**Hand-over note: fenceless carton palletising cell**

I visited a packing plant that stacks cartons by hand on one late shift. They want a small collaborative-robot cell that fills two pallets in turn, with people walking past and no fence. They run their machines themselves and pay for every repair. Their own fitters must be able to exchange a worn arm joint or drive part on site, within one shift.

**The work**
- Cartons are 300 x 200 x 135 mm and weigh up to 5 kg. They leave the sealer singly, 720 mm above the floor.
- Three cartons a minute, with room for four to wait.
- Two Euro pallets to EN 13698-1 (1200 x 800 x 144 mm), brought on the floor by hand truck from the end away from the sealer.
- Stacks up to 2,000 mm high, pallet included.
- We will sell it as a 10 kg robot, with the tool counted in the 10 kg.

**The place**
- Floor space is 2,500 mm wide and 3,700 mm long, with both pallets in place.
- The floor may not be drilled. The cell moves between lines a few times a year, so it may weigh 400 kg at most without pallets.
- Supply is single-phase 230 V, 16 A, and air at 6 bar.
- The hall is dry, with cardboard dust. Arm and electrical enclosures need IP54.
- Safety follows ISO 10218-2 and ISO/TS 15066. It must stop when it touches someone.

**Business**
- We expect to sell 100 cells a year.
- The selling price is about 75,000 euros, so it may cost us 40,000 euros to make.
- We are a machine builder with a sheet-metal and machining shop. Tooling for the whole product is capped at 60,000 euros, and six fitters assemble it.

## Design

## Reaching over a two-metre stack

Heights are above the floor. The arm stands between the pallets, whose inner edges are 640 mm apart. The farthest carton's centre lies 970 mm out and 530 mm along. The gripper sits 90 mm off the tool axis, so the wrist can stay on the near side.

With upper arm and forearm of 612 and 572.3 mm, the first wrist axis must then reach 898 mm from the shoulder. It can stand √(1,184² − 898²) = 772 mm above or below it. That axis runs 212 mm above the carton's top, so it works from 491 mm (bottom layer) to 2,212 mm.

| Layout | Result |
|---|---|
| Fixed column | Covers 2 x 772 = 1,544 mm of the 1,721 needed. |
| Both pallets side by side in front | Past a base 290 mm deep, the far carton lies over 1,440 mm away; the arm with its offset gripper reaches about 1,400. |
| One lift stage of 435 mm | At the top layer the elbow's axis is at about 1,986 mm, below the stack it must reach over. |
| Two lift stages of 435 mm | Chosen. |

With the lift up 700 mm for the top layer, the elbow stands at about 2,280 mm. Its foam pad, 130 mm in radius, clears the stack by about 150 as the carton is set down. The arm still picks from the conveyor, stretched to 1,164 of 1,184 mm. Above about 730 mm of lift it no longer reaches the conveyor, so the last part of the 870 mm stroke is spare.

At 75 mm/s, and 20 mm/s over the last 100 mm down, raising and lowering the lift 700 mm for each carton would take 22 seconds, and there are only 20. The lift therefore steps once a layer, and the arm alone carries the cartons.

## Standing without anchors

Ballast would eat into the 400 kg. Instead the front feet stand under a long cross member past the pallets' ends, 850 mm apart; the rear ones are 500 mm apart. Beside the column the tipping line is 325 mm out. Base and cabinet, an estimated 220 kg, hold 220 x 9.81 x 0.325 = 700 N m against about 285 from the stretched arm.

The frame is welded hollow section below and on top of a 12 mm deck. A bent strap ties the conveyor to it, so the pick point stays where it was taught.

## Our own arm

A bought arm would take a large share of the 40,000 euros, and often goes back to its maker for repair. We build one joint design in three sizes around bought strain wave gears, frameless motors and bearings. Neck spigots with rings of radial screws let a joint come off whole.

| Axis | Needs | Has, rated / peak |
|---|---|---|
| Lift, upper screw at full height | 470 N weight + 740 N pad drag (285 N m / 0.154 m x 2 x 0.2) | 1,500 / 2,750 N |
| Base | acceleration only | 137 / 330 N m |
| Shoulder | 98 N x 1.39 m = 136 N m; about 285 with the arm's weight | 137 / 330 N m |
| Elbow | 98 N x 0.778 m = 76 N m; about 129 with the arm's weight | 67 / 150 N m |
| Wrists | 98 N x 0.206 m = 20 N m; about 23 with the links' weight | 24 / 56 N m |
| Conveyor | 245 N x 0.05 x 0.024 m = 0.3 N m, plus the bands' loss | 1.4 / 5 N m |

Shoulder and elbow work above their rated torque when stretched with the full load. Gears can bear that for part of a cycle, but the mean torque and the motors' heat must still be worked out. It is not for holding, yet after a touch the motors hold the arm in any pose: brakes that drop after a set time aren't in the model yet.

The upper arm tube is 108 mm across with a 3 mm wall. At its bored ends 285 N m gives about 12 MPa, so strength doesn't set its size.

If power fails in motion, a pin drops into a star wheel held by spring friction. At the shoulder it slips at 1,170 N x 0.1 x 2 x 0.016 m x 101 = 378 N m, above the load.

## A column that survives a worn thread

Three nested extrusions slide on acetal pads. One motor and one belt turn a nut on a right-hand screw and a left-hand screw in a nut, so both stages rise together. Two Tr16x4 screws at 1,500 N need about 4.6 N m at a friction of 0.12; the gearmotor gives 6. Each bronze nut has an unloaded safety nut 1 mm away. This gap, which closes with wear, can be checked only with the lift out of the deck, so the interval must be set from measured wear.

## Touching people

Elbow and wrist carry foam pads with air cushions. At 550 mm/s the arm runs on 16.5 mm in an assumed 30 ms reaction, and an estimated 9 mm in braking. The thinnest cushion is 27.5 mm deep. The 2 mm left is too little, and a stretched arm coming down has only 330 − 285 = 45 N m at the shoulder and 150 − 129 = 21 N m at the elbow to brake with. Before release the speed limit must be set for each pose from measured stopping distances and contact forces, those of gripper and carton included; if that costs the three cartons a minute, floor scanners must allow the higher speed only while nobody is near. The model still lacks both the limit for each pose and the scanners.

Under the column's top plate the gap closes to 38 mm. A hand needs 100 mm, which would make the closed column taller. A pressure-sensitive frame there stops the lift, which descends its last 100 mm at 20 mm/s.

## Holding and feeding cartons

Side clamps would need room between neighbouring cartons, so the gripper lifts from above. Six 52 mm cups at 0.7 bar of vacuum pull 6 x 2,124 mm² x 0.07 N/mm² = 890 N in theory, against the carton's 49 N; what leaky cardboard leaves of it is to be tested. If the air fails, the carton drops, which ISO 10218-2 forbids: a non-return valve and a vacuum reservoir must be added. The cups' lips stand 17 mm under the bumper, which so clears the cartons alongside.

Eighteen rollers at 55 mm pitch hold five cartons. They are skewed 13° to steer each carton against one side. One motor roller drives the rest through round bands.

## What 700 castings a year allow

Dies for four housings could use up the tooling cap, so the housings are sand-cast. Small moulds are kept for the covers, and must still be quoted against the cap.

| Pieces | Material | Process | Consequence |
|---|---|---|---|
| Joint and elbow housings | A356 | sand-cast, milled | 4 to 5 mm walls, machined seats |
| Caps, elbow lid | PC-ABS | injection-moulded | 2.5 mm walls, 1° draft |
| Motor cases, flanges, tube ends | 6061-T6 | turned, drilled | round shapes |
| Rotor shafts | C45 | turned, hardened, ground | |
| Column sections | 6063-T6 | extruded, sawn | thick corners on two of the three take end screws |
| Guide pads | acetal | injection-moulded | shims take up the play |
| Frame, legs, mast | S235 | sawn or laser-cut, welded | powder-coated after welding |
| Hood, cabinets | DC01 | laser-cut, bent | |
| Carton stop, entry plate | stainless 304 | laser-cut, bent | |
| Hose brackets, bumper | PA12 | printed from powder | no tools |
| Touch pads | foam | moulded | |

## Wires through the joints, hoses outside

The 48 V supply and data bus run as loose wires through the hollow shafts of the first five joints; the sixth passes the tool's 24 V leads. The gripper's air and the touch pads' leads use an outer hose, which limits the wrist to about half a turn each way; the model's joints still allow a whole one. Two hoses rise to the column's top from a rolling loop under the hood. The lift's cords enter through the top plate and hang as spirals inside.

## Assembly and repair

1. Weld and coat the base.
2. Build the lift on its drive plate, slide the sections over it and bolt it down.
3. Fit cabinet, covers, lamps and lift drive.
4. Build the joints on the bench, then join the arm from the base outward and close the caps last.
5. Add gripper, pads and hoses.
6. Add the conveyor, tie it to the base, bolt on the pendant's mast and teach the pallets.

To change a joint, the fitter takes off pads, caps and bands, unplugs the bus and undoes two rings of screws. Both lead screws are greased through holes in the column. The belt lies behind a floor plate only 138 mm above the floor. Under a base raised on blocks a fitter's arm could be crushed, so the lift comes out upward instead, as it went in. Power and air are locked off, and the hoses and leads to arm and lift undone. The arm comes off at its foot, then the two braces beside the column and the eight screws in the column's foot; the one next to the cabinet needs a 600 mm extension. The arm weighs about 30 kg without its gripper and the lift about 33 kg, so two fitters carry each, and they lay the lift on its side before they take off the floor plate. If the lift has stuck high, the arm must hang from a hoist as it comes off, and then the lift until it lies down. The screws have 0.5 mm of play in the column's foot, 137 mm from its middle; at the arm's reach of 1.39 m that is 5 mm, so the pick point and the pallets are taught again afterwards.

## Check against the brief

| Target | Verdict |
|---|---|
| 10 kg with tool | Static load met within peak torque; acceleration and heating are to be tested |
| 5 kg cartons | To be tested on the plant's cardboard |
| 2,000 mm stack, Euro pallets | Reach met at the far corner; the 150 mm elbow clearance is to be tested, and so is the pad's lead that loops under the elbow, which may still brush the top layer and must be led higher; pallets roll in from the rear, along the base's guides, up to their stops |
| 3 cartons a minute | To be tested; travel at 550 mm/s takes about 12 of 20 s, and longer where the speed limit must be lower |
| 4 waiting, 720 mm infeed | Met: 5, and rollers at 720 mm |
| 2,500 x 3,700 mm | Met: 2,240 x 3,291 mm |
| 400 kg, no anchors | An estimated 350 kg on levelling feet, to be weighed; sudden stops are to be tested; it has tow lugs but no wheels, so skates or castors must be chosen for moves |
| 230 V 16 A, 6 bar | Met: 800 W, and 48 x 15 + 24 x 10 + 48 x 12.5 + 24 x 2 = 1,608 W at the supplies' full output, of 230 x 16 = 3,680 W; air parts for 6 bar |
| IP54 | To be tested; the lift drive hangs outside the cabinets and must be ordered in IP54 or boxed in |
| ISO 10218-2, ISO/TS 15066, stop on touch | Stop on touch not met until the speed limit is set for each pose, nor holding the carton when the air fails until non-return valve and reservoir are added; the rest is to be tested; gripper and carton have no pad and rely on the arm's own contact stop |
| Joint or drive part within a shift | To be tested; for a drive part of the lift the arm must come off first, and pick point and pallets be taught again, which costs time |
| 40,000 euros, tooling cap, six fitters | Not costed; our own arm, sand castings, printed brackets and one joint design are meant to serve them; a priced parts list, tooling quotes and assembly hours are needed |

Two more points stay open: the force on a hand in the lift's narrow closing gap must be measured against ISO/TS 15066, and the outer hose's limit on wrist turns set in the controller.

design.py (build123d, millimetres) builds the pieces and their assembly, and ends with product, the parts list, where each made piece names the folder of its shop programs. Part 1 of 6:

FILE: design.py
"""Fenceless case palletizer: a six-axis arm on a lift column between two pallets, fed by a roller conveyor."""

from collections import namedtuple
from math import acos, cos, degrees, pi, radians, sin, sqrt, tan

from build123d import *


# ---------------------------------------------------------------- arm
SHOULDER_HEIGHT, UPPER_ARM, FOREARM = 127.3, 612, 572.3
WRIST_OFFSET, WRIST_LENGTH, TOOL_LENGTH = 163.9, 115.7, 92.2
BASE_TURN, UPPER_ARM_RISE, FOREARM_RISE = -2.3, 36, -38.8
ELBOW_LIMIT, GEAR_RATIO = 160, 101
# The bus's side-entry plugs go through the lined hollow shafts on their wires, one behind the other: a two-pole Nano-Fit (8.6 across corners) through 9.5,
# an XT30 (11.5) through 13.5 or 18.5, and the signal pair's JST GH (6.5) through all
BusPlug = namedtuple("BusPlug", "inset reach pitch aside signal_aside")  # from the board's edge to the socket's middle and to the wires; across, from the board's middle
NANO_FIT, XT30 = BusPlug(8, 21, 2.5, 3.4, -4.4), BusPlug(9.8, 29, 5, 0, -10)


class JointSize(namedtuple("JointSize", """name d wall neck_z neck_length height spigot_d spigot_length band_width ring_screw ring_screw_length
        screws bolt gear_size gear_d gear_circle gear_bottom gear_top gear_screw_length ledge_d ledge_height output_d output_circle output_screw_length flexspline_d
        stator_d stator_bore stator_length case_d spacer_circle spider_rise spacer_length shaft_d shaft_bore bearing hollow_d hollow_bore steady board_d cable_d plug shaft_wire neck_wire
        star_d spring_thickness spring_cone gear_grams motor_grams rated peak speed""")):
    """One size of joint. Its z runs from the face of the driven link to the cap, its x along the neck."""
    neck_d = property(lambda s: s.d - 2)
    ledge_z = property(lambda s: s.gear_top + CASE_FLANGE)
    ledge_top = property(lambda s: s.ledge_z + s.ledge_height)
    rim_z = property(lambda s: round(s.neck_z + s.d / 2 * (1 - tan(radians(RIM_TILT))) + 5))
    case_z = property(lambda s: s.gear_top - GEAR_PILOT)
    floor_z = property(lambda s: s.case_z + CASE_FLOOR)
    stator_z = property(lambda s: s.floor_z + WINDING_GAP + END_WINDINGS[0])
    winding_top = property(lambda s: s.stator_z + s.stator_length + END_WINDINGS[1])
    case_top = property(lambda s: s.winding_top + WINDING_GAP + REAR_PILOT)
    plate_z = property(lambda s: s.case_top + REAR_PLATE)
    spider_top = property(lambda s: s.plate_z + s.spider_rise + SPIDER)
    sleeve_z = property(lambda s: s.spider_top - BEARINGS[s.steady][2])
    board_z = property(lambda s: s.spider_top + BOARD_SPACER)
    board_top = property(lambda s: s.board_z + BOARD_THICKNESS)
    magnet_top = property(lambda s: s.board_z - MAGNET_GAP)
    magnet_hub = property(lambda s: BEARINGS[s.steady][0] + 4)
    boss_z = property(lambda s: s.board_top + s.spacer_length)
    spring_height = property(lambda s: s.spring_thickness + s.spring_cone / 4)
    clip_z = property(lambda s: s.plate_z + STAR_Z + STAR_THICKNESS + s.spring_height)
    star_r = property(lambda s: s.shaft_d / 2 + 8)
    nose_d = property(lambda s: s.shaft_d - 3)
    lead_r = property(lambda s: s.stator_d / 2 - s.cable_d / 2 - 1.5)
    flat_x = property(lambda s: s.board_d / 2 - 4.5)


# The rated torques are those of the gears at 2000 rpm without pause. With the full payload far out, shoulder and elbow work between rated and peak, for a part of each cycle.
# Strain wave units of sizes 32, 25 and 17, frameless motors and their bearings
LARGE = JointSize("Large", d=150, wall=5, neck_z=84.3, neck_length=91, height=176, spigot_d=134, spigot_length=14, band_width=12, ring_screw=4, ring_screw_length=16,
                  screws=10, bolt=5, gear_size=32, gear_d=142, gear_circle=132, gear_bottom=9, gear_top=43, gear_screw_length=50, ledge_d=120, ledge_height=12,
                  output_d=110, output_circle=100, output_screw_length=12, flexspline_d=82, stator_d=90, stator_bore=58, stator_length=40, case_d=104, spacer_circle=97, spider_rise=15, spacer_length=15,
                  shaft_d=35, shaft_bore=27, bearing="6807", hollow_d=24, hollow_bore=19, steady="6706", board_d=116, cable_d=6, plug=XT30, shaft_wire=2, neck_wire=2,
                  star_d=32, spring_thickness=1, spring_cone=1, gear_grams=3100, motor_grams=1150, rated=137, peak=330, speed=120)
MEDIUM = JointSize("Medium", d=120, wall=4.5, neck_z=63, neck_length=76, height=139, spigot_d=106, spigot_length=14, band_width=12, ring_screw=4, ring_screw_length=16,
                   screws=8, bolt=4, gear_size=25, gear_d=110, gear_circle=102, gear_bottom=8, gear_top=35, gear_screw_length=40, ledge_d=92, ledge_height=10,
                   output_d=86, output_circle=77, output_screw_length=12, flexspline_d=63, stator_d=70, stator_bore=44, stator_length=28, case_d=84, spacer_circle=77, spider_rise=12, spacer_length=8,
                   shaft_d=25, shaft_bore=19, bearing="6805", hollow_d=17, hollow_bore=14, steady="6704", board_d=92, cable_d=5, plug=XT30, shaft_wire=1.6, neck_wire=2,
                   star_d=22, spring_thickness=0.8, spring_cone=0.9, gear_grams=1310, motor_grams=560, rated=67, peak=150, speed=180)
SMALL = JointSize("Small", d=90, wall=4, neck_z=57.7, neck_length=58, height=120, spigot_d=77, spigot_length=11, band_width=10, ring_screw=3, ring_screw_length=12,
                  screws=6, bolt=3, gear_size=17, gear_d=80, gear_circle=74, gear_bottom=7, gear_top=26, gear_screw_length=30, ledge_d=66, ledge_height=8,
                  output_d=62, output_circle=54, output_screw_length=10, flexspline_d=43, stator_d=50, stator_bore=31, stator_length=18, case_d=62, spacer_circle=56, spider_rise=12, spacer_length=8,
                  shaft_d=20, shaft_bore=15, bearing="6804", hollow_d=13, hollow_bore=10, steady="6702", board_d=72, cable_d=4, plug=NANO_FIT, shaft_wire=1.6, neck_wire=1.6,
                  star_d=18, spring_thickness=0.6, spring_cone=0.6, gear_grams=660, motor_grams=210, rated=24, peak=56, speed=180)
FORE_ROOT = SMALL._replace(name="Forearm", spigot_length=20, band_width=12, ring_screw=4, screws=12)  # the forearm's socket bears the elbow's moment
CLOCKING = 4  # degrees that two screws of each ring stand off the even pitch, so that a spigot goes in one way only
GEAR_SCREWS, OUTPUT_SCREWS = 12, 16  # the gear units' own bolt circles
JOINT_GAP, RIM_TILT, CAP_WALL, GASKET, BAND_THICKNESS = 2, 14, 2.5, 2, 1.5
CAP_LIFT, DRAFT = 1.35, tan(radians(1))  # the foam gasket is squeezed by a third
FIT, BOND, SLIP, PRESS, JOURNAL, SEAT = 0.08, 0.06, 0.04, 0.03, 0.01, 0.01  # play of a spigot, a bonded seat and an encoder's hub; interference of a hub, and of a bearing inside and outside
LEAD_IN, EDGE = 0.5, 0.3  # chamfers
PILOT_PLAY, FREE = 0.02, 0.4  # of the pilots that centre a motor on its gear, and of the motor's flange in the housing
CASE_FLANGE, CASE_FLOOR, GEAR_PILOT, REAR_PLATE, REAR_PILOT, SEAL_WIDTH, REAR_FLOAT, SLEEVE_WALL = 5, 12.5, 3, 6, 3, 4, 0.5, 0.5
SEAL_STOP, CLOCK_PLAY = 0.7, 0.2  # the ledge that a motor's shaft seal is pressed against, and the rear flange's play on its dowel
END_WINDINGS, WINDING_GAP = (3, 4), 1  # at the gear's end and at the leads' end
OUTPUT_PILOT, OUTPUT_WEB, GEAR_MOUTH, ROTOR_NOSE, WAVE_WIDTH, CAST_STOCK = 2, 7.5, 5, 5, 12, 1.5
DISC_Z, STAR_Z, STAR_THICKNESS = 5, 6.5, 2  # above the rear flange
SPIDER, SPIDER_NOTCH, SPIDER_DOWELS, ROTOR_GAP, BOARD_SPACER = 5, 18, (30, 240), 0.8, 15
DISC_HUB, READ_HEAD, HEAD_SCREW_Y, MAGNET_GAP, MAGNET_SCREW_Z = 3, (12, 17, 4), 5.5, 2.5, 7.5
SOLENOID, SOLENOID_BORE, SOLENOID_EARS, SOLENOID_FLANGE = (19, 13.5), (7.4, 11), 26, 1.5  # the low-profile size of 3/4 inch
BRAKE_STROKE, BRAKE_COLLAR, BRAKE_STEM, BRAKE_GUIDE, BRAKE_GUIDE_DEPTH = 2.5, 13, 7, (4, 20), 6
BOARD_THICKNESS, CAP_BOSS, LINER, LINER_GRIP, WIRE_CLIP_Y, WIRE_CLIP_EYE = 1.6, 2.5, 0.25, 0.09, -10.5, 3.7
PLUG_HEIGHT, PEG_INSET, TOOL_PLUG_INSET, GH_REACH = 3, 10.54, 8.9, 4.6  # wires over the board; a Nano-Fit's pegs from its edge; the tool's socket from a spacer; a JST GH's wires from its socket
BEARINGS = {"6807": (35, 47, 7), "6805": (25, 37, 7), "6804": (20, 32, 7), "6706": (30, 37, 4), "6704": (20, 27, 4), "6702": (15, 21, 4), "3805": (25, 37, 10), "3001": (12, 28, 12)}
SEAL_D = {35: 42, 32: 42, 25: 32, 22: 28, 20: 26, 17: 25}
FOOT_D, FOOT_CIRCLE, FOOT_FLANGE = 190, 170, 12
DIAMOND_LAND, DIAMOND_PLAY, DIAMOND_GRIP = 1.6, 0.03, 0.02  # the foot's second pin takes up 0.07 either way in the holes' distance
FOOT_PLUG_TURN, FOOT_PLUG_Z, FOOT_PLUG_SEAT, FOOT_PLUG_RECESS, FOOT_PLUG_HEAD, FOOT_SOCKET = 225, 14, 76, 22, 18, (20, 44)
FOOT_HEIGHT = SHOULDER_HEIGHT - LARGE.neck_z
TOOL_FLANGE = TOOL_LENGTH - SMALL.neck_z
TOOL_SPIGOT, TOOL_RECESS, TOOL_CIRCLE, TOOL_SOCKET_Z = 63, 31.5, 50, 18  # ISO 9409-1-50-4-M6
UPPER_SIDE = LARGE.neck_length + LARGE.neck_z
FORE_SIDE = WRIST_OFFSET - SMALL.neck_length - SMALL.neck_z
ELBOW_NECK_Z = UPPER_SIDE - MEDIUM.neck_z - FORE_SIDE
ELBOW_NECK_LENGTH, ELBOW_HEIGHT, ELBOW_LID, ELBOW_LID_CIRCLE, ELBOW_GASKET_BORE = 76, 124, 16, 92, 108
UPPER_TUBE_D, FORE_TUBE_D, TUBE_WALL, TUBE_SLEEVE = 108, 86, 3, 30
TUBE_SKIM, DOWEL = 0.3, 3  # bored from the wall at a tube's ends; the dowels that clock tube ends and rear flanges
SHOULDER_CONE, ELBOW_CONE, FORE_CONE = 50, 8, 3
UPPER_TUBE = UPPER_ARM - LARGE.neck_length - SHOULDER_CONE - MEDIUM.neck_length - ELBOW_CONE
FORE_TUBE = FOREARM - ELBOW_NECK_LENGTH - SMALL.neck_length - 2 * FORE_CONE
ELBOW_PAD = dict(bore=MEDIUM.neck_d, legs=62, rows=[(0, 106), (2, 112), (52, 113), (56, 126), (61, 130), (67, 130), (72, 126), (76, 114), (92, 113), (96, 124), (101, 128),
                                                         (107, 128), (112, 124), (116, 111), (128, 106), (136, 96), (140, 80)])  # along the joint, radius
WRIST_PAD = dict(bore=SMALL.d, legs=42, rows=[(0, 84), (4, 92), (12, 95), (22, 94), (28, 86), (36, 86), (42, 94), (52, 95), (60, 94), (66, 86), (72, 86), (78, 92), (90, 92), (100, 86), (106, 72)])
PAD_SKIN, CUSHION_GAP, ELBOW_PAD_GAP, WRIST_PAD_Z = 12, 1.5, 6, 10
HOSE_D, UPPER_BRACKET_AT, FORE_BRACKET_AT, WRIST_BRACKET_AT = 24, 378, 172, 51
SADDLE, STRAP_WIDTH, STRAP_THICKNESS, CLAMP_HEIGHT, CLAMP_STUD = 4, 5, 1.5, 20, 10
Bracket = namedtuple("Bracket", "tube_d length straps reach height turn")
UPPER_BRACKET = Bracket(UPPER_TUBE_D, 64, (-13, 13), 22, 148, 0)
FORE_BRACKET = Bracket(FORE_TUBE_D, 64, (-13, 13), 0, 122, 90)
WRIST_BRACKET = Bracket(SMALL.d, 8, (0,), -76, 58, 90)

# ---------------------------------------------------------------- gripper
GRIPPER_OFFSET, ADAPTER_D, ADAPTER, PILLAR_CIRCLE, PILLAR_TURN, PILLAR_D, PILLAR = (-90, -5), 96, 10, 78, 20, 12, 46
CARRIER, CARRIER_SIZE, CUP_HEIGHT, CUP_D, CUP_PITCH = 6, (264, 214), 57.4, 52, (100, 110)  # the cups' lips stand 17 under the bumper, which so clears the cartons beside the one it holds
BUMPER_SIZE, BUMPER_CORNER, BUMPER_HEIGHT, BUMPER_WALL, SIDE_LUGS, END_LUGS = (336, 300), 58, 46, 4, (140, 264), 300
EJECTOR_AT, VALVE_AT, MANIFOLD_AT, VACUUM_SWITCH_AT, UNIT_PITCH = (62, -90), (-60, -90), (-5, 0), (-85, 0), 30

# ---------------------------------------------------------------- base
DECK_Z, DECK, BASE_WIDTH, DECK_Y, TONGUE_WIDTH, TONGUE_END = 150, 12, 580, (-535, 440), 220, 745
BEAM, BEAM_WALL, BEAM_X, BEAM_Y = 60, 4, 100, (-930, 600)
BEAM_Z = DECK_Z - DECK - BEAM
CROSS_WIDTH, CROSS_LENGTH, OUTRIGGER_FOOT_X, LEG_Y = 120, 940, 435, -500
CROSS_Y = BEAM_Y[1] + CROSS_WIDTH / 2
RAIL_HEIGHT = 100
RAIL_X, RAIL_TOP = (BASE_WIDTH - BEAM) / 2, DECK_Z + RAIL_HEIGHT
FOOT_PAD, STEM = 20, 16
OUTRIGGER, OUTRIGGER_WIDTH, OUTRIGGER_ROOT, OUTRIGGER_BOLT_X, OUTRIGGER_BOLTS_Y = 20, 170, 114, 425, (-46, 0)
BRACE, BRACE_WIDTH, BRACE_BOLTS_Y = 12, 185, (-75, -25, 25, 75)
GUIDE_X, GUIDE_SHEET, GUIDE_DROP, GUIDE_LENGTH, GUIDE_BOLTS_Y = 320, 3, 75, 760, (-340, -110, 110, 340)  # about the pallet's middle
GUIDE_FLAP, GUIDE_FLAP_ANGLE, PALLET_STOP, PALLET_STOP_X = 50, 20, (30, 150), 315
TIE_X, TIE_WIDTH, TIE_SHEET, TIE_BOLTS_X, TIE_BENDS_Y = 80, 120, 5, (45, 115), (735, 945)  # it fixes the conveyor to the base
HOOD_SHEET, HOOD_RIDGE, HOOD_SLOPE, HOOD_Y, HOOD_BOLTS_Y = 2, 535, 52, (-495, -145), (-430, -190)
SKIRT_X, SKIRT_Y, SKIRT_BOTTOM, ROOF_END, SKIRT_STEP, SKIRT_CORNER = 103, (-828, -511), 155, -722, 377, (62, 68)
POST, POST_WALL, POST_Y, POST_TOP, POST_PLATE = 50, 3, -883, 948, (200, 100)
LUG, LUG_SIZE, LUG_X, PLUG_HEAD = 8, (62, 72), 62, 3
LUG_EYE = 24
LAMP_SHEET, LAMP_PLATE_BOTTOM, LAMP_PLATE_WIDTH, SHELF_SIZE = 3, 345, 170, (224, 110)
LAMP_SIZE, LAMP_X, LAMP_BOTTOM, LENS_Z, SOUNDER_AT = (96, 46, 181), 101, 760, (58, 112), (-41, 158)
LAMP_PLATE_Y = POST_Y + POST / 2
BUTTON_BOX, BUTTON_BOX_Y, LIFT_DRIVE, LIFT_DRIVE_Z = (108, 80, 92), -792, (160, 62, 400), 378
BRIDGE_HEIGHT, BRIDGE_Y, BRIDGE_SCREW_Z = 50, -700, 175
TERMINAL_BOX, TERMINAL_BOX_Z, TERMINAL_EARS, TERMINAL_EAR = (120, 70, 45), 850, (78, 84), 3
BOX_GLAND_AT, DRIVE_PORT = (-8, 30), (14, 22)
AIR_UNIT_AT, AIR_UNIT_BODY, AIR_UNIT_Z, AIR_UNIT_PITCH, DECK_HOLDER_AT = (-155, -470), (100, 44, 44), 82, 60, (22, -215)

# ---------------------------------------------------------------- lift
STAGE_STROKE, LEAD, SCREW_D = 435, 4, 16
COLUMN_FOOT, COLUMN_FOOT_WIDTH, COLUMN_BOLT_X = 15, 220, 97
Section = namedtuple("Section", "width corner inner_corner port bottom top")
OUTER = Section(163, 10, 25, 70, DECK_Z + COLUMN_FOOT, 865)
MIDDLE = Section(146, 19, 17, None, 170, 878)
INNER = Section(129, 11, 24, 53.5, 253, 922)
COLUMN_WALL, COLUMN_CAP, RIB_X, TOP_PLATE, TOP_PLATE_WIDTH = 4, 6, 38, 16, 196
MOUNT_Z = INNER.top + TOP_PLATE
PAD_SIZE, PAD_THICKNESS, PAD_STUD, PAD_STUD_X, PAD_INSET = (30, 100), 3.6, 10, 25, 18
PAD_SHIM = 0.88  # chosen for each pad from 0.4 to 1.4 in steps of 0.02, to leave one step of play at the section's tightest place
HATCH, FLOOR_PLATE, FLOOR_SCREWS = (132, 120), (136, 168), (96, 144)
GREASE_HOLE, GREASE_Z = 4, 560  # with the lift up, a grease needle reaches one screw through the outer section and the other through the middle one
TOP_GLANDS_Y = (15, 36)
CORD_WAY, CORD_POCKET, CORD_POCKET_AT = 8, (64, 12.5), (-22, 22)  # the lift's cords enter through the top plate, clear of the gap that closes under it
DRIVE_PLATE_Z, DRIVE_PLATE, DRIVE_SCREW_X, NUT_PLATE = 219, 16, 47, 10
PLATE_SHIM, PLATE_SHIM_SIZE, PLATE_LEAD_IN = 0.8, (103, 20), 1  # chosen for each of three sides from 0.2 to 1.4, to centre the drive plate in the section as extruded
NUT_LENGTH, NUT_D, NUT_FLANGE, NUT_SCREWS, SAFETY_NUT, WEAR_GAP, DOG = 80, 24, (44, 8), 34, 14, 1, (6, 3)
EDGE_FRAME, EDGE_LEAD_X = (190, 5), 30
MOTOR_AT, FIXED_SCREW_AT, TURNING_SCREW_AT, TENSIONER_AT = (0, -14), (-24, 44), (24, 44), (39, 3.5)  # they suit a belt of 295
HOME_SWITCH_AT, HOME_SWITCH_LENGTH, HOME_GAP = (-54, -10), 80, 2  # it looks through the hatch at the floor plate
MOTOR_WIDTH, MOTOR_LENGTH, MOTOR_HOLES, MOTOR_PILOT, MOTOR_SHAFT = 86, 230, 69.6, 73, 14  # NEMA 34
PULLEY_D, PULLEY_Z, PULLEY_WIDTH, BELT_WIDTH, BELT_THICKNESS, FLAT_DEPTH = 37, 192, 17, 15, 2.5, 1  # 24 teeth HTD 5M
PULLEY_HUB, SET_SCREW_TURNS = 8, {MOTOR_SHAFT: (180, 270), 25: (90, 180), 12: (0, 90)}  # two set screws in the hub over the belt, by bore
TENSIONER_D, TENSIONER_HUB, ECCENTRIC, NUT_FLATS = 30, 20, 3, 20
HOSE_HOLDER_X, HOSE_HOLDER_Y, HOLDER_SCREWS_X, HOLDER_MOUTH = (-62, -24), -122, (-84, 16), 19

# ---------------------------------------------------------------- cabinets: x across the door, y up, z from the back wall to the door
Cabinet = namedtuple("Cabinet", "width height depth locks top_hooks earth")
CABINET = Cabinet(624, 538, 183, ((-240, 215), (240, 215)), (), (-260, -170))
CONTROL_BOX = Cabinet(506, 410, 198, ((-215, 0),), ((205, 135),), (190, -60))
CABINET_SHEET, FRAME_WIDTH, DOOR_DEPTH, DOOR_GAP, DOOR_INSET = 2, 28, 16, 4, 4
HOOK_X, HOOK_DROP, HOOK_PLAY, DOOR_SEAL, EARTH_STUD = 150, 1, 0.3, 6, 5
CABINET_AT, CONTROL_BOX_AT = (100, 430, DECK_Z + CABINET.height / 2), (16, 1373, 360)
CABINET_BOLTS = [(x, y) for x in (-45, 60) for y in (170, 690)]
STOP_BUTTON_AT, RESET_BUTTON_AT, BUTTON_HOLE = (-10, 695), (35, 660), 22.5
ISOLATOR_AT, ISOLATOR_PLATE, ISOLATOR_BODY, WING = (45, 600), 64, (46, 46, 56), (14, 64, 24)
DIN_RAIL_Y, DIN_RAIL_LENGTH = (110, -90), 520
FILTER_AT, FILTER_SIZE = (-70, 462), 92
CONTROLLER_AT, CONTROLLER_SIZE, CONTROLLER_HOLES = (-30, -20), (320, 280, 120), (280, 240)

# ---------------------------------------------------------------- conveyor and load
CONVEYOR_Y, CONVEYOR_WIDTH, CONVEYOR_TOP, SIDE_SECTION, SIDE_WALL = (908, 2048), 584, 735, (40, 120), 3
ROLLERS, ROLLER_D, ROLLER_PITCH, ROLLER_Z, FIRST_ROLLER_Y, MOTOR_ROLLER, AXLE_D = 18, 48, 55, 696, 1023, 8, 12
ROLLER_LENGTH, SKEW = 500, 13  # the skew steers each carton against the +x side, under the cups
TAPER_WASHER = (24, 5.5)  # across, and thick on its axis
GROOVES_X, GROOVE_D, BAND_D = (-215, -180), 38, 4.8
LEG, LEG_WALL, LEGS_Y, LEG_PLATE, TIE_Z, HANGERS_Y = 50, 3, (985, 1975), (120, 6), 255, (1180, 1566)
HANGER = 30  # high; spacers under it leave room to lift the control box's door off its hooks
SIDE_X, SIDE_Z, LEG_X = (CONVEYOR_WIDTH - SIDE_SECTION[0]) / 2, CONVEYOR_TOP - SIDE_SECTION[1], (CONVEYOR_WIDTH - LEG) / 2
ROLLER_ROOM = CONVEYOR_WIDTH - 2 * SIDE_SECTION[0]
STOP_SHEET, STOP_WIDTH, STOP_DROP, PHOTO_EYE_Y = 2, 30, 28, 1060
FILLER_DROP, FILLER_REACH, SIDE_SCREWS_Y = 1, 16, (948, 966, 1704, 1722)  # a filler lies under the rollers' tops, and ends short of the next roller's axis
PALLET, PALLET_Y, CARTON, CARTON_AT = (800, 1200, 144), -30, (298, 198, 135), (102.5, 1037)
PALLET_X = GUIDE_X + PALLET[0] / 2

# ---------------------------------------------------------------- teach pendant, signal tower and warning sign, at the conveyor's infeed
PENDANT, PENDANT_Y, SCREEN, SCREEN_X = (330, 230, 45), 2167, (246, 185), -20
PENDANT_STOP_AT, PENDANT_POWER_AT, ENABLING_SWITCH = (133, 0), (133, 62), (4, 70, 20)
TRAY_CORNER, TRAY_SLOPE, TRAY_SHEET, TRAY_WIDTH, TRAY_LENGTH, TRAY_LIP, TRAY_SHELF = (-240, 1215), 55, 3, 344, 285, 30, 72
MAST, MAST_WALL, MAST_Y, MAST_GLAND_Z, MAST_BUSH_Z = 40, 3, 2020, 775, 1150
MAST_PLATE, MAST_PLATE_SIZE, MAST_PLATE_AT, MAST_BOLTS = 6, (74, 230), (2005, 735), (46, 64)
SIGN_AT, SIGN_D, SIGN_HEIGHT, SIGN_WALL, SIGN_STAY = (-163, 2258, 1367), 200, 200, 1.5, (6, 30)
TOWER_AT, TOWER_D, TOWER_STEM, TOWER_BASE, TOWER_TIER, TOWER_CAP = (-203, 2040), 64, (40, 25), 60, 64, 8

# ---------------------------------------------------------------- fasteners
# Screws are class 12.9 (countersunk and button heads 10.9), and go in with medium thread lock where they clamp metal.
# Those that pass through plastic go in dry, with a nylon patch; those of caps and lid have a sealing coat under the head.
PITCH = {2.5: 0.45, 3: 0.5, 4: 0.7, 5: 0.8, 6: 1, 8: 1.25, 10: 1.5, 12: 1.75, 16: 2}
CLEARANCE = {2.5: 2.9, 3: 3.4, 4: 4.5, 5: 5.5, 6: 6.6, 8: 9, 10: 11, 12: 13.5}
CAP_HEAD = {2.5: (4.5, 2), 3: (5.5, 2.5), 4: (7, 3), 5: (8.5, 4), 6: (10, 5), 8: (13, 6), 10: (16, 8)}  # across, key
BUTTON_HEAD = {4: (7.6, 2.2, 2.5), 5: (9.5, 2.75, 3), 6: (10.5, 3.3, 4), 8: (14, 4.4, 5), 10: (17.5, 5.5, 6)}  # across, high, key
NUT = {5: (8, 6.2), 12: (18, 10.8), 16: (24, 14.8)}  # across flats, high
LOCK_NUT = {12: 17, 16: 22, 18: 24, 25: 32}  # across flats
RIVET_NUT = {4: (6, 3, 10), 6: (9, 3, 12), 8: (11, 4, 13), 10: (13, 4, 15)}  # hole, wall, length as set
CIRCLIP = {12: (11.5, 1, 1.7), 18: (17, 1.2, 2.4), 22: (21, 1.2, 2.8), 25: (23.9, 1.2, 3), 32: (30.3, 1.5, 3.6)}  # DIN 471: groove, thickness, width
GLAND = {12: (15, 22, 6.5), 16: (19, 25, 10), 25: (30, 34, 20)}  # across flats, high, bore
SINK = 2.24  # ISO 10642: head across, over the thread's diameter
DRILL_POINT = 0.3
LOW = (Align.CENTER, Align.CENTER, Align.MIN)
HIGH = (Align.CENTER, Align.CENTER, Align.MAX)
FLIP = Rot(180, 0, 0)


# ================================================================ features
Holes = namedtuple("Holes", "places d depth through tap tap_depth sink counter ream", defaults=(False, 0, 0, 0, None, False))


def tapped(places, size, depth, through=False, pitch=None):
    """Tapped holes; each place's z points out of the metal."""
    pitch = pitch or PITCH[size]
    return Holes(list(places), round(size - pitch + 0.001, 1), depth if through else round(depth + 3 * pitch, 1), through, size, depth)


def pitch_of(holes):
    pitch = round(holes.tap - holes.d, 2)
    return PITCH[holes.tap] if abs(pitch - PITCH.get(holes.tap, 0)) < 0.1 else pitch


def clearance(places, size, depth, sunk=False, counter=None):
    """Through holes for screws, countersunk or with a counterbore (across, deep)."""
    return Holes(list(places), CLEARANCE[size], depth, True, sink=round(SINK * size + 0.1, 1) * sunk, counter=counter)


def drilled(places, d, depth, through=True, ream=False):
    return Holes(list(places), d, depth, through, ream=ream)


def for_rivet_nuts(places, size):
    return drilled(places, *RIVET_NUT[size][:2])


def drill(*holes):
    """Cuts sets of holes in the piece being built."""
    for h in holes:
        r, clear = (h.tap if h.tap and h.through else h.d) / 2, 0.3
        wall = [(r, clear)]
        if h.sink:
            wall = [(h.sink / 2 + clear, clear), (r, r - h.sink / 2)]
        elif h.counter:
            wall = [(h.counter[0] / 2, clear), (h.counter[0] / 2, -h.counter[1]), (r, -h.counter[1])]
        elif h.tap and not h.through:
            wall = [(h.tap / 2, clear), (h.tap / 2, -h.tap_depth), (r, -h.tap_depth)]
        end = [(r, -h.depth), (0, -h.depth - (0 if h.through else DRILL_POINT * h.d))]
        cutter = Solid.revolve(Face(Wire.make_polygon([(x, 0, z) for x, z in [(0, clear), *wall, *end]])), 360, Axis.Z)
        add([cutter.moved(place) for place in h.places], mode=Mode.SUBTRACT)


def finished(builder, *holes):
    """The piece with its holes drilled; they stay listed with it for the shop."""
    drill(*holes)
    piece = builder.part
    piece.holes = holes
    return piece


def chamfered(corners):
    """An outline's points from corners (x, y) or (x, y, chamfer)."""
    points = []
    for before, corner, after in zip(corners[-1:] + corners[:-1], corners, corners[1:] + corners[:1]):
        here = Vector(*corner[:2])
        ways = [(Vector(*other[:2]) - here).normalized() * corner[2] for other in (before, after)] if len(corner) > 2 else [Vector()]
        points += [((here + way).X, (here + way).Y) for way in ways]
    return points


def outline(corners, plane=Plane.XY):
    with BuildSketch(plane) as sketch:
        with BuildLine():
            Polyline(*chamfered(list(corners)), close=True)
        make_face()
    return sketch.sketch


def half_section(*corners):
    """The section of a round piece, from corners (diameter, z) or (diameter, z, chamfer)."""
    return outline([(d / 2, *rest) for d, *rest in corners], Plane.XZ)


def square(width, corner):
    """Corners of a square with chamfers."""
    return [(x * width / 2, y * width / 2, corner) for x, y in ((1, 1), (-1, 1), (-1, -1), (1, -1))]


def folded(points, thickness, plane):
    """The section of a bent sheet from its middle line; bends have an inside radius of one thickness."""
    points = [Vector(*p) for p in points]
    ways = [(b - a).normalized() for a, b in zip(points, points[1:])]
    with BuildSketch(plane) as sketch:
        with BuildLine():
            ends = []
            for side in (1, -1):
                line, radii = [], []
                for point, a, b in zip(points, ways[:1] + ways, ways + ways[-1:]):
                    line.append(point + Vector(-a.Y - b.Y, a.X + b.X) * (side * thickness / 2 / (1 + a.dot(b))))
                    radii.append(thickness if a.cross(b).Z * side > 0 else 2 * thickness)
                FilletPolyline(*line, radius=radii[1:-1])
                ends.append((line[0], line[-1]))
            for a, b in zip(*ends):
                Line(a, b)
        make_face()
    return sketch.sketch


def circle_of(count, d, z=0, start=0, down=False):
    return [Rot(0, 0, start + 360 * k / count) * Pos(d / 2, 0, z) * (FLIP if down else Pos()) for k in range(count)]


def radial(angles, d, z=0):
    """Places on a cylinder, each with its z outward."""
    return [Rot(0, 0, angle) * Pos(d / 2, 0, z) * Rot(0, 90, 0) for angle in angles]


def around(count, d, z=0, start=0):
    return radial([start + 360 * k / count for k in range(count)], d, z)


def spots(points, z=0, down=False):
    return [Pos(x, y, z) * (FLIP if down else Pos()) for x, y in points]


def grid(dx, dy, at=(0, 0)):
    return [(at[0] + x * dx / 2, at[1] + y * dy / 2) for x in (-1, 1) for y in (-1, 1)]


def facing(origin, z_dir, x_dir=None):
    return Plane(origin, x_dir=x_dir, z_dir=z_dir).location


def within(frame, places):
    return [frame * place for place in places]


# ================================================================ standard parts
def key_socket(across, top, depth):
    with BuildSketch(Plane.XY.offset(top)) as socket:
        RegularPolygon(across / 2, 6, major_radius=False)
    extrude(socket.sketch, -depth, mode=Mode.SUBTRACT)


def hexagon(across, z, height):
    with BuildSketch(Plane.XY.offset(z)) as flats:
        RegularPolygon(across / 2, 6, major_radius=False)
    extrude(flats.sketch, height)


def make_screw(standard, d, length):
    shank = [(0, -length), (d, -length, 0.1 * d)]
    with BuildPart() as screw:
        if standard == "ISO4762":
            revolve(half_section(*shank, (d, 0), (CAP_HEAD[d][0], 0), (CAP_HEAD[d][0], d, 0.08 * d), (0, d)))
            key_socket(CAP_HEAD[d][1], d, 0.55 * d)
        elif standard == "ISO10642":
            revolve(half_section(*shank, (d, -(SINK - 1) * d / 2), (SINK * d, 0), (0, 0)))
            key_socket(round(0.65 * d * 2) / 2, 0, 0.44 * d)
        else:
            head, high, key = BUTTON_HEAD[d]
            revolve(half_section(*shank, (d, 0), (head, 0), (head, 0.15 * high), (0.8 * head, 0.62 * high), (1.25 * key, high), (0, high)))
            key_socket(key, high, 0.6 * high)
    return screw.part


def make_set_screw(d, length):
    with BuildPart() as screw:
        revolve(half_section((0, -length), (d, -length, 0.12 * d), (d, 0), (0, 0)))
        key_socket(d / 2, 0, 0.6 * d)
    return screw.part


def make_tapping_screw():
    with BuildPart() as screw:
        revolve(half_section((0, -16), (4.2, -14), (4.2, 0), (8, 0), (8, 3, 1), (0, 3)))
        key_socket(3, 3, 2)
    return screw.part


def make_nut(d):
    with BuildPart() as nut:
        hexagon(NUT[d][0], 0, NUT[d][1])
        Hole(d / 2)
    return nut.part


def make_lock_nut(d):
    with BuildPart() as nut:
        hexagon(LOCK_NUT[d], 0, 4)
        Hole(d / 2)
    return nut.part


def make_rivet_nut(d):
    """As set: flush with the wall on z = 0, and bulged behind it."""
    hole, wall, length = RIVET_NUT[d]
    with BuildPart() as nut:
        revolve(half_section((d + 0.6, 0), (hole + 0.02, 0), (hole + 0.02, -wall), (hole + 3, -wall), (hole + 3, -5.5, 0.6), (hole, -5.5), (hole, -length), (d, -length), (d, -5), (d + 0.6, -5)))
    return nut.part


def make_circlip(d):
    bore, thickness, width = CIRCLIP[d]
    with BuildPart() as clip:
        with BuildSketch():
            Circle(bore / 2 + width)
            with Locations((bore / 2 + width - 0.8, -2.5), (bore / 2 + width - 0.8, 2.5)):
                Circle(2)
                Circle(0.85, mode=Mode.SUBTRACT)
            Circle(bore / 2, mode=Mode.SUBTRACT)
            Rectangle(d, 1.6, align=(Align.MIN, Align.CENTER), mode=Mode.SUBTRACT)
        extrude(amount=thickness)
    return clip.part


def groove(d, z, over=0):
    """The corners of a circlip's groove in a shaft of d + over, upward from z."""
    bottom, width = CIRCLIP[d][0], CIRCLIP[d][1] + 0.1
    return [(d + over, z), (bottom, z), (bottom, z + width), (d + over, z + width)]


def make_gland(d):
    """Its shoulder lies on z = 0, and its thread points down."""
    across, high, bore = GLAND[d]
    with BuildPart() as gland:
        Cylinder(d / 2, 8, align=HIGH)
        hexagon(across, 0, 3.5)
        revolve(half_section((0, 3.5), (0.8 * across, 3.5), (0.8 * across, 5.5), (1.11 * across, 5.5), (1.11 * across, high - 6), (0.8 * across, high), (0, high)))
        Hole(bore / 2)
    return gland.part


def make_stud(d, length):
    with BuildPart() as stud:
        revolve(half_section((0, 0), (d, 0), (d, length, 0.12 * d), (0, length)))
    return stud.part


def make_ring_lug():
    with BuildPart() as lug:
        Cylinder(5, 0.8, align=LOW)
        with Locations((0, 7, 0)):
            Box(4, 8, 0.8, align=LOW)
        with Locations((0, 13, 0)):
            Box(5, 8, 4, align=LOW)
        Hole(2.65)
    return lug.part


def make_dowel(d, length):
    with BuildPart() as dowel:
        revolve(half_section((0, 0), (d, 0, 0.1 * d), (d, length, 0.1 * d), (0, length)))
    return dowel.part


def make_diamond_pin(d, length):
    """Its shank is r6, and so tight in any H7 hole. The upper half bears on two lands, at +y and -y, and is free along x."""
    shank, head, half, land = d + DIAMOND_GRIP, d - DIAMOND_PLAY, length / 2, DIAMOND_LAND / 2
    with BuildPart() as pin:
        revolve(half_section((0, 0), (shank, 0, 0.1 * d), (shank, half), (head, half), (head, length, 0.1 * d), (0, length)))
        y = sqrt(head ** 2 / 4 - land ** 2)
        with BuildSketch(Plane.XY.offset(half)):
            Rectangle(2 * d, 2 * d)
            add(outline([(land, y), (land, d / 2), (-land, d / 2), (-land, y), (-0.4 * d, 0), (-land, -y), (-land, -d / 2), (land, -d / 2), (land, -y), (0.4 * d, 0)]), mode=Mode.SUBTRACT)
        extrude(amount=half, mode=Mode.SUBTRACT)
    return pin.part


def make_ring(outside, inside, height, edge=0):
    with BuildPart() as ring:
        Cylinder(outside / 2, height, align=LOW)
        Hole(inside / 2)
        if edge:
            chamfer(ring.edges().filter_by(GeomType.CIRCLE), edge)
    return ring.part


def make_bearing_ring(number, inner):
    """A ball bearing's inner ring, or its outer ring with balls and shields."""
    bore, outside, width = BEARINGS[number]
    split = bore + 0.32 * (outside - bore)
    track = [(split, width / 2 - 1), (split - 1.6, width / 2), (split, width / 2 + 1)]
    with BuildPart() as ring:
        if inner:
            revolve(half_section((bore, 0, EDGE), (split, 0), *track, (split, width), (bore, width, EDGE)))
        else:
            race = outside - 0.3 * (outside - bore)
            revolve(half_section((split + 0.1, 0.3), (race, 0.3), (race, 0), (outside, 0, EDGE), (outside, width, EDGE), (race, width), (race, width - 0.3), (split + 0.1, width - 0.3),
                                 *[(d + 0.1, z) for d, z in track[::-1]]))
    return ring.part


def make_clinch_nut():
    with BuildPart() as nut:
        revolve(half_section((6, -0.9), (8.7, -0.9), (8.7, 0), (11, 0), (11, 4), (6, 4)))
    return nut.part


def make_spacer(length, stud):
    """M3 hexagon spacer, male and female."""
    with BuildPart() as spacer:
        hexagon(5.5, 0, length)
        Cylinder(1.5, stud, align=HIGH)
        return finished(spacer, tapped([Pos(0, 0, length)], 3, min(length - 3, 7)))


def make_unit(size, corner=2, holes=()):
    """The case of a bought unit, standing on z = 0."""
    with BuildPart() as unit:
        Box(*size, align=LOW)
        fillet(unit.edges().filter_by(Axis.Z), corner)
        return finished(unit, *holes)


# ================================================================ arm joints
def neck_root(z):
    return Plane((0, 0, z), x_dir=(0, 0, -1), z_dir=(1, 0, 0))


def neck_face(s):
    return facing((s.neck_length, 0, s.neck_z), (1, 0, 0), (0, 0, -1))


def rim_plane(s):
    return Pos(0, 0, s.rim_z) * Rot(0, -RIM_TILT, 0)


def ring_screws(s, d=None):
    """The radial screws of a socket whose face is z = 0."""
    first, *others, last = [(k + 0.5) * 360 / s.screws for k in range(s.screws)]
    return radial([first - CLOCKING, *others, last + CLOCKING], d or s.neck_d, -s.band_width / 2 - 0.25)


def socket_holes(s, face=Pos()):
    return clearance(within(face, ring_screws(s)), s.ring_screw, (s.neck_d - s.spigot_d) / 2 + 0.5, sunk=True)


def gear_screws(s, z):
    return circle_of(GEAR_SCREWS, s.gear_circle, z, 180 / GEAR_SCREWS, down=True)


def output_screws(s, z):
    return circle_of(OUTPUT_SCREWS, s.output_circle, z, down=True)


def spacer_places(s, z):
    return circle_of(4, s.spacer_circle, z, 45)


def flange_dowel(s, z):
    return Pos(0, -s.spacer_circle / 2, z)


def cut_socket(s, face):
    """The machined seat of a spigot, with its lead-in."""
    depth = s.spigot_length + 0.5
    seat = half_section((0, 0), (s.spigot_d + 2 * LEAD_IN, 0), (s.spigot_d, -LEAD_IN), (s.spigot_d, -depth), (0, -depth))
    add(Solid.revolve(seat.face(), 360, Axis.Z).moved(face), mode=Mode.SUBTRACT)


def tee(d, bottom, top, neck_d, neck_z, neck_length, blend=3):
    """A barrel with a neck along x, blended where they meet."""
    with BuildPart() as body:
        with Locations((0, 0, bottom)):
            Cylinder(d / 2, top - bottom, align=LOW, rotation=(0, 0, 180))
        with BuildSketch(neck_root(neck_z)):
            Circle(neck_d / 2)
        extrude(amount=neck_length)
        fillet(body.edges().filter_by(lambda e: e.geom_type not in (GeomType.LINE, GeomType.CIRCLE)), blend)
    return body.part


def housing_room(s, gear_d, ledge_z, past):
    """The hollow of a housing, running out through its three mouths by past."""
    inside, throat = s.d - 2 * s.wall, s.spigot_d - 2 * CAST_STOCK
    with BuildPart() as room:
        with BuildSketch(neck_root(s.neck_z)):
            Circle(throat / 2)
        extrude(amount=s.neck_length + past)
        Box(s.d + 1, s.d, s.ledge_top + 3, align=LOW, mode=Mode.SUBTRACT)
        revolve(half_section((0, JOINT_GAP - past), (gear_d, JOINT_GAP - past), (gear_d, ledge_z), (s.ledge_d, ledge_z), (s.ledge_d, s.ledge_top),
                             (inside, s.ledge_top, 0.8), (inside, s.height + past), (0, s.height + past)))
    return room.part


def make_housing(s):
    with BuildPart() as housing:
        add(tee(s.d, JOINT_GAP, s.height, s.neck_d, s.neck_z, s.neck_length))
        split(bisect_by=Plane(rim_plane(s)), keep=Keep.BOTTOM)
        add(housing_room(s, s.gear_d, s.ledge_z, 1), mode=Mode.SUBTRACT)
        revolve(half_section((0, JOINT_GAP), (s.gear_d + 2 * LEAD_IN, JOINT_GAP), (s.gear_d - 2, JOINT_GAP + LEAD_IN + 1), (0, JOINT_GAP + LEAD_IN + 1)), mode=Mode.SUBTRACT)
        cut_socket(s, neck_face(s))
        return finished(housing, socket_holes(s, neck_face(s)), tapped(gear_screws(s, s.ledge_z), s.bolt, s.ledge_height + 0.8, through=True))


ELBOW_NECK = facing((ELBOW_NECK_LENGTH, 0, ELBOW_NECK_Z), (1, 0, 0), (0, 0, -1))
ELBOW_MOUTH = 80


def elbow_room(past):
    """The hollow of the elbow housing, running out through its three mouths by past."""
    throat, inside = MEDIUM.spigot_d - 2 * CAST_STOCK, MEDIUM.neck_d - 2 * MEDIUM.wall
    with BuildPart() as room:
        revolve(half_section((0, -past), (throat, -past), (throat, MEDIUM.spigot_length + 2), (inside, MEDIUM.spigot_length + 8), (inside, ELBOW_HEIGHT - 9, 3),
                             (ELBOW_MOUTH, ELBOW_HEIGHT - 9), (ELBOW_MOUTH, ELBOW_HEIGHT + past), (0, ELBOW_HEIGHT + past)))
        with BuildSketch(neck_root(ELBOW_NECK_Z)):
            Circle(FORE_ROOT.spigot_d / 2 - CAST_STOCK)
        extrude(amount=ELBOW_NECK_LENGTH + past)
    return room.part


def lid_screws(z):
    return circle_of(4, ELBOW_LID_CIRCLE, z, 45)


def make_elbow_housing():
    with BuildPart() as housing:
        add(tee(MEDIUM.neck_d, 0, ELBOW_HEIGHT, FORE_ROOT.neck_d, ELBOW_NECK_Z, ELBOW_NECK_LENGTH))
        add(elbow_room(1), mode=Mode.SUBTRACT)
        cut_socket(MEDIUM, FLIP)
        cut_socket(FORE_ROOT, ELBOW_NECK)
        return finished(housing, socket_holes(MEDIUM, FLIP), socket_holes(FORE_ROOT, ELBOW_NECK), tapped(lid_screws(ELBOW_HEIGHT), 3, 9, through=True))


def dome(d, bottom, top, edge):
    """The section of a cap: a drafted side, a rounded edge and a shallow crown."""
    r = d / 2 - (top - bottom) * DRAFT
    with BuildSketch(Plane.XZ) as section:
        with BuildLine():
            Polyline((4, top), (0, top), (0, bottom), (d / 2, bottom), (r + edge * DRAFT, top - edge - 2))
            RadiusArc((r + edge * DRAFT, top - edge - 2), (r - edge, top - 2), -1.05 * edge)
            TangentArc((4, top), (r - edge, top - 2), tangent=(1, 0))
        make_face()
    return section.sketch


def cap_section(s, wall=0):
    return dome(s.d + 0.6 - 2 * wall, s.rim_z - s.d / 7, s.height - wall, 7 - wall)


def lid_section(wall=0):
    return dome(MEDIUM.neck_d - 2 * wall, 0, ELBOW_LID - wall, 10 - wall)


def screw_well(depth):
    """The drafted well over an M3 screw's head."""
    return Solid.make_cone(3.1, 3.1 + depth * DRAFT, depth)


def hollow_out(section, places, height):
    """Hollows a cover, and leaves a boss with a well from each of these places up to its crown."""
    with BuildPart() as hollow:
        revolve(section)
        with Locations(*places):
            Cone(5, 5 + height * DRAFT, height, align=LOW, rotation=(0, 0, 90), mode=Mode.SUBTRACT)
    add([hollow.part, *[screw_well(height).moved(place * Pos(0, 0, CAP_BOSS)) for place in places]], mode=Mode.SUBTRACT)
    drill(clearance([place * FLIP for place in places], 3, CAP_BOSS + 1))


def make_cap(s):
    with BuildPart() as cap:
        revolve(cap_section(s))
        hollow_out(cap_section(s, CAP_WALL), spacer_places(s, s.boss_z), s.height - s.boss_z)
        split(bisect_by=Plane(rim_plane(s)).offset(CAP_LIFT), keep=Keep.TOP)
    return cap.part


def make_elbow_lid():
    with BuildPart() as lid:
        revolve(lid_section())
        hollow_out(lid_section(CAP_WALL), lid_screws(0), ELBOW_LID)
        add(make_ring(MEDIUM.d, ELBOW_GASKET_BORE, CAP_LIFT), mode=Mode.SUBTRACT)  # the bosses seat, and the rim squeezes the gasket
    return lid.part


def make_cap_gasket(s):
    with BuildPart() as gasket:
        with BuildSketch():
            for r, mode in ((s.d / 2 - 0.3, Mode.ADD), (s.d / 2 - s.wall + 0.3, Mode.SUBTRACT)):
                Ellipse(r / cos(radians(RIM_TILT)), r, mode=mode)
        extrude(amount=GASKET)
    return gasket.part


def make_lid_gasket():
    return make_ring(MEDIUM.neck_d - 0.6, ELBOW_GASKET_BORE + 0.6, GASKET)


def make_band(s):
    """The rubber band over a ring of screws; it is stretched on."""
    return make_ring(s.neck_d + 2 * BAND_THICKNESS - 1, s.neck_d - 1, s.band_width)


def make_slide_ring(s):
    return make_ring(s.d, s.spigot_d + 4.2, JOINT_GAP - 0.2)

def make_output_flange(s):
    """Its boss holds the seal that keeps the gear's grease out of the rotor's bore."""
    spigot, collar, pilot, top = s.spigot_d - FIT, s.spigot_d + 4, s.flexspline_d + 1 - FIT, JOINT_GAP + OUTPUT_PILOT
    recess, seat = s.output_circle + CAP_HEAD[s.bolt][0] + 1.5, s.hollow_d - 1
    seal, boss_top = SEAL_D[s.nose_d], GEAR_MOUTH + SEAL_WIDTH
    with BuildPart() as flange:
        revolve(half_section((recess, -s.spigot_length, LEAD_IN), (spigot, -s.spigot_length, LEAD_IN), (spigot, 0), (collar, 0), (collar, JOINT_GAP, EDGE), (pilot, JOINT_GAP),
                             (pilot, top, LEAD_IN), (seal + 4, top), (seal + 4, boss_top, EDGE), (seal, boss_top, LEAD_IN), (seal, GEAR_MOUTH), (s.nose_d + 2, GEAR_MOUTH), (s.nose_d + 2, top),
                             (seat, top, EDGE), (seat, top - OUTPUT_WEB), (recess, top - OUTPUT_WEB)))
        return finished(flange, clearance(output_screws(s, top - OUTPUT_WEB), s.bolt, OUTPUT_WEB - OUTPUT_PILOT),
                        tapped(ring_screws(s, s.spigot_d), s.ring_screw, (s.spigot_d - recess) / 2 + 0.3, through=True))


def make_hollow_shaft(s):
    """It carries the wires through the motor, and the output's turn back to the board. It is bonded in its flange on a mandrel, and its far end runs in the spider."""
    shoulder, seat, hub = JOINT_GAP + OUTPUT_PILOT, s.hollow_d - 1 - BOND, s.hollow_d - 1 - SLIP
    with BuildPart() as shaft:
        revolve(half_section((s.hollow_bore, shoulder - OUTPUT_WEB, EDGE), (seat, shoulder - OUTPUT_WEB, EDGE), (seat, shoulder), (s.hollow_d, shoulder),
                             (s.hollow_d, s.sleeve_z), (hub, s.sleeve_z), (hub, s.magnet_top, EDGE), (s.hollow_bore, s.magnet_top, EDGE)))
    return shaft.part


def make_shaft_liner(s):
    """The wires slide on it as the joint turns; its flared end covers the shaft's mouth. It goes in stretched, and grips as it recovers."""
    bottom, outside, inside = JOINT_GAP + OUTPUT_PILOT - OUTPUT_WEB, s.hollow_bore + LINER_GRIP, s.hollow_bore - 2 * LINER
    with BuildPart() as liner:
        revolve(half_section((inside, bottom - LINER, EDGE), (outside + 4, bottom - LINER), (outside + 4, bottom), (outside, bottom, EDGE), (outside, s.magnet_top), (inside, s.magnet_top)))
    return liner.part


def magnet_screw(d):
    """It faces the housing's neck, through which its key goes."""
    return radial([0], d, MAGNET_SCREW_Z)


def make_magnet_ring(s):
    """Its hub runs in the spider's bearing, so the track stays true to the sensor. With its set screw loose, output flange and hollow shaft draw out, and the gear can be changed."""
    bore, (journal, _, width), hub, top = s.hollow_d - 1, BEARINGS[s.steady], s.magnet_hub, s.magnet_top - s.sleeve_z
    with BuildPart() as ring:
        revolve(half_section((bore, 0, EDGE), (journal + JOURNAL, 0, EDGE), (journal + JOURNAL, width), (journal + 1.8, width), (journal + 1.8, width + 0.5), (hub, width + 0.5),
                             (hub, top - 2), (hub + 2, top - 2), (hub + 2, top), (bore, top)))
        return finished(ring, tapped(magnet_screw(hub), 3, (hub - bore) / 2 + 0.3, through=True))


def make_flexspline(s):
    """The gear unit's fixed part: the hat-shaped flexspline with the crossed roller bearing's outer ring, and the H6 recess that centres the motor."""
    race, bore, cup, floor = (s.gear_bottom + s.gear_top) / 2 - 2, s.output_d + 0.1, s.flexspline_d, s.case_z - 0.5
    with BuildPart() as fixed:
        revolve(half_section((bore, s.gear_bottom), (s.gear_d - FIT, s.gear_bottom, LEAD_IN), (s.gear_d - FIT, s.gear_top, LEAD_IN), (s.ledge_d, s.gear_top, LEAD_IN), (s.ledge_d, floor),
                             (cup - 1.6, floor), (cup - 1.6, GEAR_MOUTH), (cup, GEAR_MOUTH), (cup, floor - 1.5), (bore, floor - 1.5), (bore, race + 3), (bore + 6, race), (bore, race - 3)))
        return finished(fixed, clearance(gear_screws(s, s.gear_bottom), s.bolt, s.gear_top - s.gear_bottom))


def make_circular_spline(s):
    """The gear unit's output: the circular spline with the bearing's inner ring and rollers."""
    race, bore, top = (s.gear_bottom + s.gear_top) / 2 - 2, s.flexspline_d + 1, s.case_z - 3.5
    with BuildPart() as output:
        revolve(half_section((bore, JOINT_GAP, EDGE), (s.output_d, JOINT_GAP, LEAD_IN), (s.output_d, race - 3), (s.output_d + 6, race), (s.output_d, race + 3), (s.output_d, top), (bore, top)))
        return finished(output, tapped(output_screws(s, JOINT_GAP), s.bolt, 8))


def make_wave_generator(s):
    """It is dished about the output flange's boss."""
    bore, dish, rim, top = s.shaft_d - 2, SEAL_D[s.nose_d] + 6, s.flexspline_d - 1.8, ROTOR_NOSE + WAVE_WIDTH
    with BuildPart() as generator:
        revolve(half_section((bore, ROTOR_NOSE), (dish, ROTOR_NOSE), (dish, 0), (rim, 0), (rim, WAVE_WIDTH - 3), (s.shaft_d + 8, WAVE_WIDTH - 3), (s.shaft_d + 8, top), (bore, top, EDGE)))
    return generator.part


def bearing_seat(number):
    return BEARINGS[number][1] - SEAT, BEARINGS[number][2]


def make_motor_case(s):
    """Its spigot centres it in the gear; its flange floats in the housing.
    The seal's seat opens toward the gear: a sleeve backs the front bearing's inner ring through it while the rotor is pressed in, and the seal follows."""
    seat, width = bearing_seat(s.bearing)
    seal, pilot, flange = SEAL_D[s.shaft_d], s.ledge_d - PILOT_PLAY, s.gear_d - FREE
    throat, seal_top = seal - 2 * SEAL_STOP, s.case_z + SEAL_WIDTH
    with BuildPart() as case:
        revolve(half_section((seal, s.case_z, LEAD_IN), (pilot, s.case_z, LEAD_IN), (pilot, s.gear_top), (flange, s.gear_top, LEAD_IN), (flange, s.ledge_z, LEAD_IN), (s.case_d, s.ledge_z),
                             (s.case_d, s.case_top, EDGE), (s.stator_d, s.case_top, LEAD_IN), (s.stator_d, s.stator_z), (s.stator_d - 4, s.stator_z), (s.stator_d - 4, s.floor_z),
                             (seat, s.floor_z, LEAD_IN), (seat, s.floor_z - width), (throat, s.floor_z - width), (throat, seal_top), (seal, seal_top)))
        return finished(case, clearance(gear_screws(s, s.gear_top), s.bolt, CASE_FLANGE), tapped(spacer_places(s, s.case_top), 3, 7.5),
                        drilled([flange_dowel(s, s.case_top)], DOWEL, 6, through=False, ream=True))


def make_stator(s):
    """Laminations with an end winding on each side."""
    outside, bore, length, (below, above) = s.stator_d - BOND, s.stator_bore, s.stator_length, END_WINDINGS
    with BuildPart() as stator:
        revolve(half_section((bore, 0), (bore + 2, 0), (bore + 2, -below, 1), (outside - 6, -below, 1), (outside - 6, 0), (outside, 0, EDGE), (outside, length),
                             (outside - 6, length), (outside - 6, length + above, 1), (bore + 2, length + above, 1), (bore + 2, length), (bore, length)))
    return stator.part


def make_rotor_shaft(s):
    """From the gear's end: the seal's nose, wave generator, front bearing, rotor, rear bearing, code disc, star wheel and circlip."""
    width, journal, middle, hub = BEARINGS[s.bearing][2], s.shaft_d + JOURNAL, s.shaft_d + 3 - BOND, s.shaft_d - SLIP
    wave, wave_z, rear, star, top = s.shaft_d - 2 + PRESS, GEAR_MOUTH + ROTOR_NOSE, s.case_top - REAR_PILOT, s.plate_z + STAR_Z, s.sleeve_z - ROTOR_GAP
    with BuildPart() as shaft:
        revolve(half_section((s.shaft_bore, GEAR_MOUTH), (s.nose_d, GEAR_MOUTH, LEAD_IN), (s.nose_d, wave_z), (wave, wave_z + LEAD_IN), (wave, wave_z + WAVE_WIDTH), (journal, wave_z + WAVE_WIDTH, EDGE),
                             (journal, s.floor_z), (s.shaft_d + 3, s.floor_z), (s.shaft_d + 3, s.floor_z + 1), (s.shaft_d + 6, s.floor_z + 1), (s.shaft_d + 6, s.stator_z), (middle, s.stator_z),
                             (middle, rear, EDGE), (journal, rear), (journal, rear + width), (hub, rear + width + 0.5), (hub, star), (s.star_d, star), *groove(s.star_d, s.clip_z - 0.1),
                             (s.star_d, top, EDGE), (s.shaft_bore, top)))
    return shaft.part


def brake_place(s, z):
    return Pos(0, s.star_r + 4, z)


def solenoid_screws(z=0):
    return spots([(-SOLENOID_EARS / 2, 0), (SOLENOID_EARS / 2, 0)], z)


def spider_dowels(s, z):
    return [Rot(0, 0, angle) * Pos(s.spacer_circle / 2, 0, z) for angle in SPIDER_DOWELS]


def encoder_place(s):
    """Between the read head's two screws, which stand outside the code disc."""
    return Pos(-s.star_r - 4, 0, s.plate_z)


def head_screws(z=0):
    return spots([(0, -HEAD_SCREW_Y), (0, HEAD_SCREW_Y)], z)


def make_rear_flange(s):
    """The rear bearing slides in its seat, under a wave washer. The pilot alone centres the flange; the case's dowel only clocks it, in a wider hole."""
    seat, width = BEARINGS[s.bearing][1] + 2 * SEAT, BEARINGS[s.bearing][2] + REAR_FLOAT
    bottom, pilot = s.case_top - REAR_PILOT, s.stator_d - PILOT_PLAY
    with BuildPart() as flange:
        revolve(half_section((seat, bottom, LEAD_IN), (pilot, bottom, LEAD_IN), (pilot, s.case_top), (s.case_d, s.case_top), (s.case_d, s.plate_z, EDGE), (seat - 3, s.plate_z), (seat - 3, bottom + width), (seat, bottom + width)))
        return finished(flange, clearance(spacer_places(s, s.plate_z), 3, REAR_PLATE), drilled([Pos(s.lead_r, 0, s.plate_z)], s.cable_d + 2 * SLEEVE_WALL, REAR_PLATE + REAR_PILOT),
                        drilled([brake_place(s, s.plate_z)], BRAKE_GUIDE[0], BRAKE_GUIDE_DEPTH + 0.5, through=False, ream=True), tapped(within(encoder_place(s), head_screws()), 3, 5),
                        drilled([flange_dowel(s, s.plate_z)], DOWEL + CLOCK_PLAY, REAR_PLATE), drilled(spider_dowels(s, s.plate_z), DOWEL, REAR_PLATE, ream=True))


def make_spider(s):
    """It bridges the brake on four spacers and two dowels, and carries the solenoid and the bearing that steadies the magnet ring.
    The motor's and the encoder's leads rise through its side notches, and the brake pin hangs through the third."""
    seat = BEARINGS[s.steady][1] + 2 * SEAT
    with BuildPart() as spider:
        with BuildSketch():
            Circle(s.case_d / 2)
            with PolarLocations(s.star_r + 0.5 + s.case_d / 2, 2):
                RectangleRounded(s.case_d, SPIDER_NOTCH, 3, mode=Mode.SUBTRACT)
            with Locations(brake_place(s, 0) * Pos(0, s.case_d / 2)):
                SlotCenterToCenter(s.case_d, BRAKE_COLLAR + 1, rotation=90, mode=Mode.SUBTRACT)
        extrude(amount=SPIDER)
        return finished(spider, Holes([Pos(0, 0, SPIDER)], seat, SPIDER, True, sink=seat + 2 * EDGE, ream=True), clearance(spacer_places(s, SPIDER), 3, SPIDER),
                        drilled(spider_dowels(s, SPIDER), DOWEL, SPIDER, ream=True), tapped(within(brake_place(s, SPIDER), solenoid_screws()), 3, SPIDER, through=True))


def make_star_wheel(s):
    """Six teeth for the brake pin. A disc spring under a circlip holds it to the rotor by friction, with 1170, 760 or 280 N by size.
    At a friction of 0.1 to 0.15 it slips at 380 to 570, 170 to 260 or 50 to 80 N m at the joint: over the stretched arm's load, and under the 650, 280 or 110 that the gear bears in a shock.
    It slips only if the power fails in motion, on a hardened shoulder; in every other stop the motor halts the joint first."""
    with BuildPart() as star:
        with BuildSketch():
            Circle(s.star_r - 3)
            with PolarLocations(s.star_r - 3, 6):
                RectangleRounded(6, 3, 0.8)
            Circle(s.star_d / 2 + 0.25, mode=Mode.SUBTRACT)
        extrude(amount=STAR_THICKNESS)
    return star.part
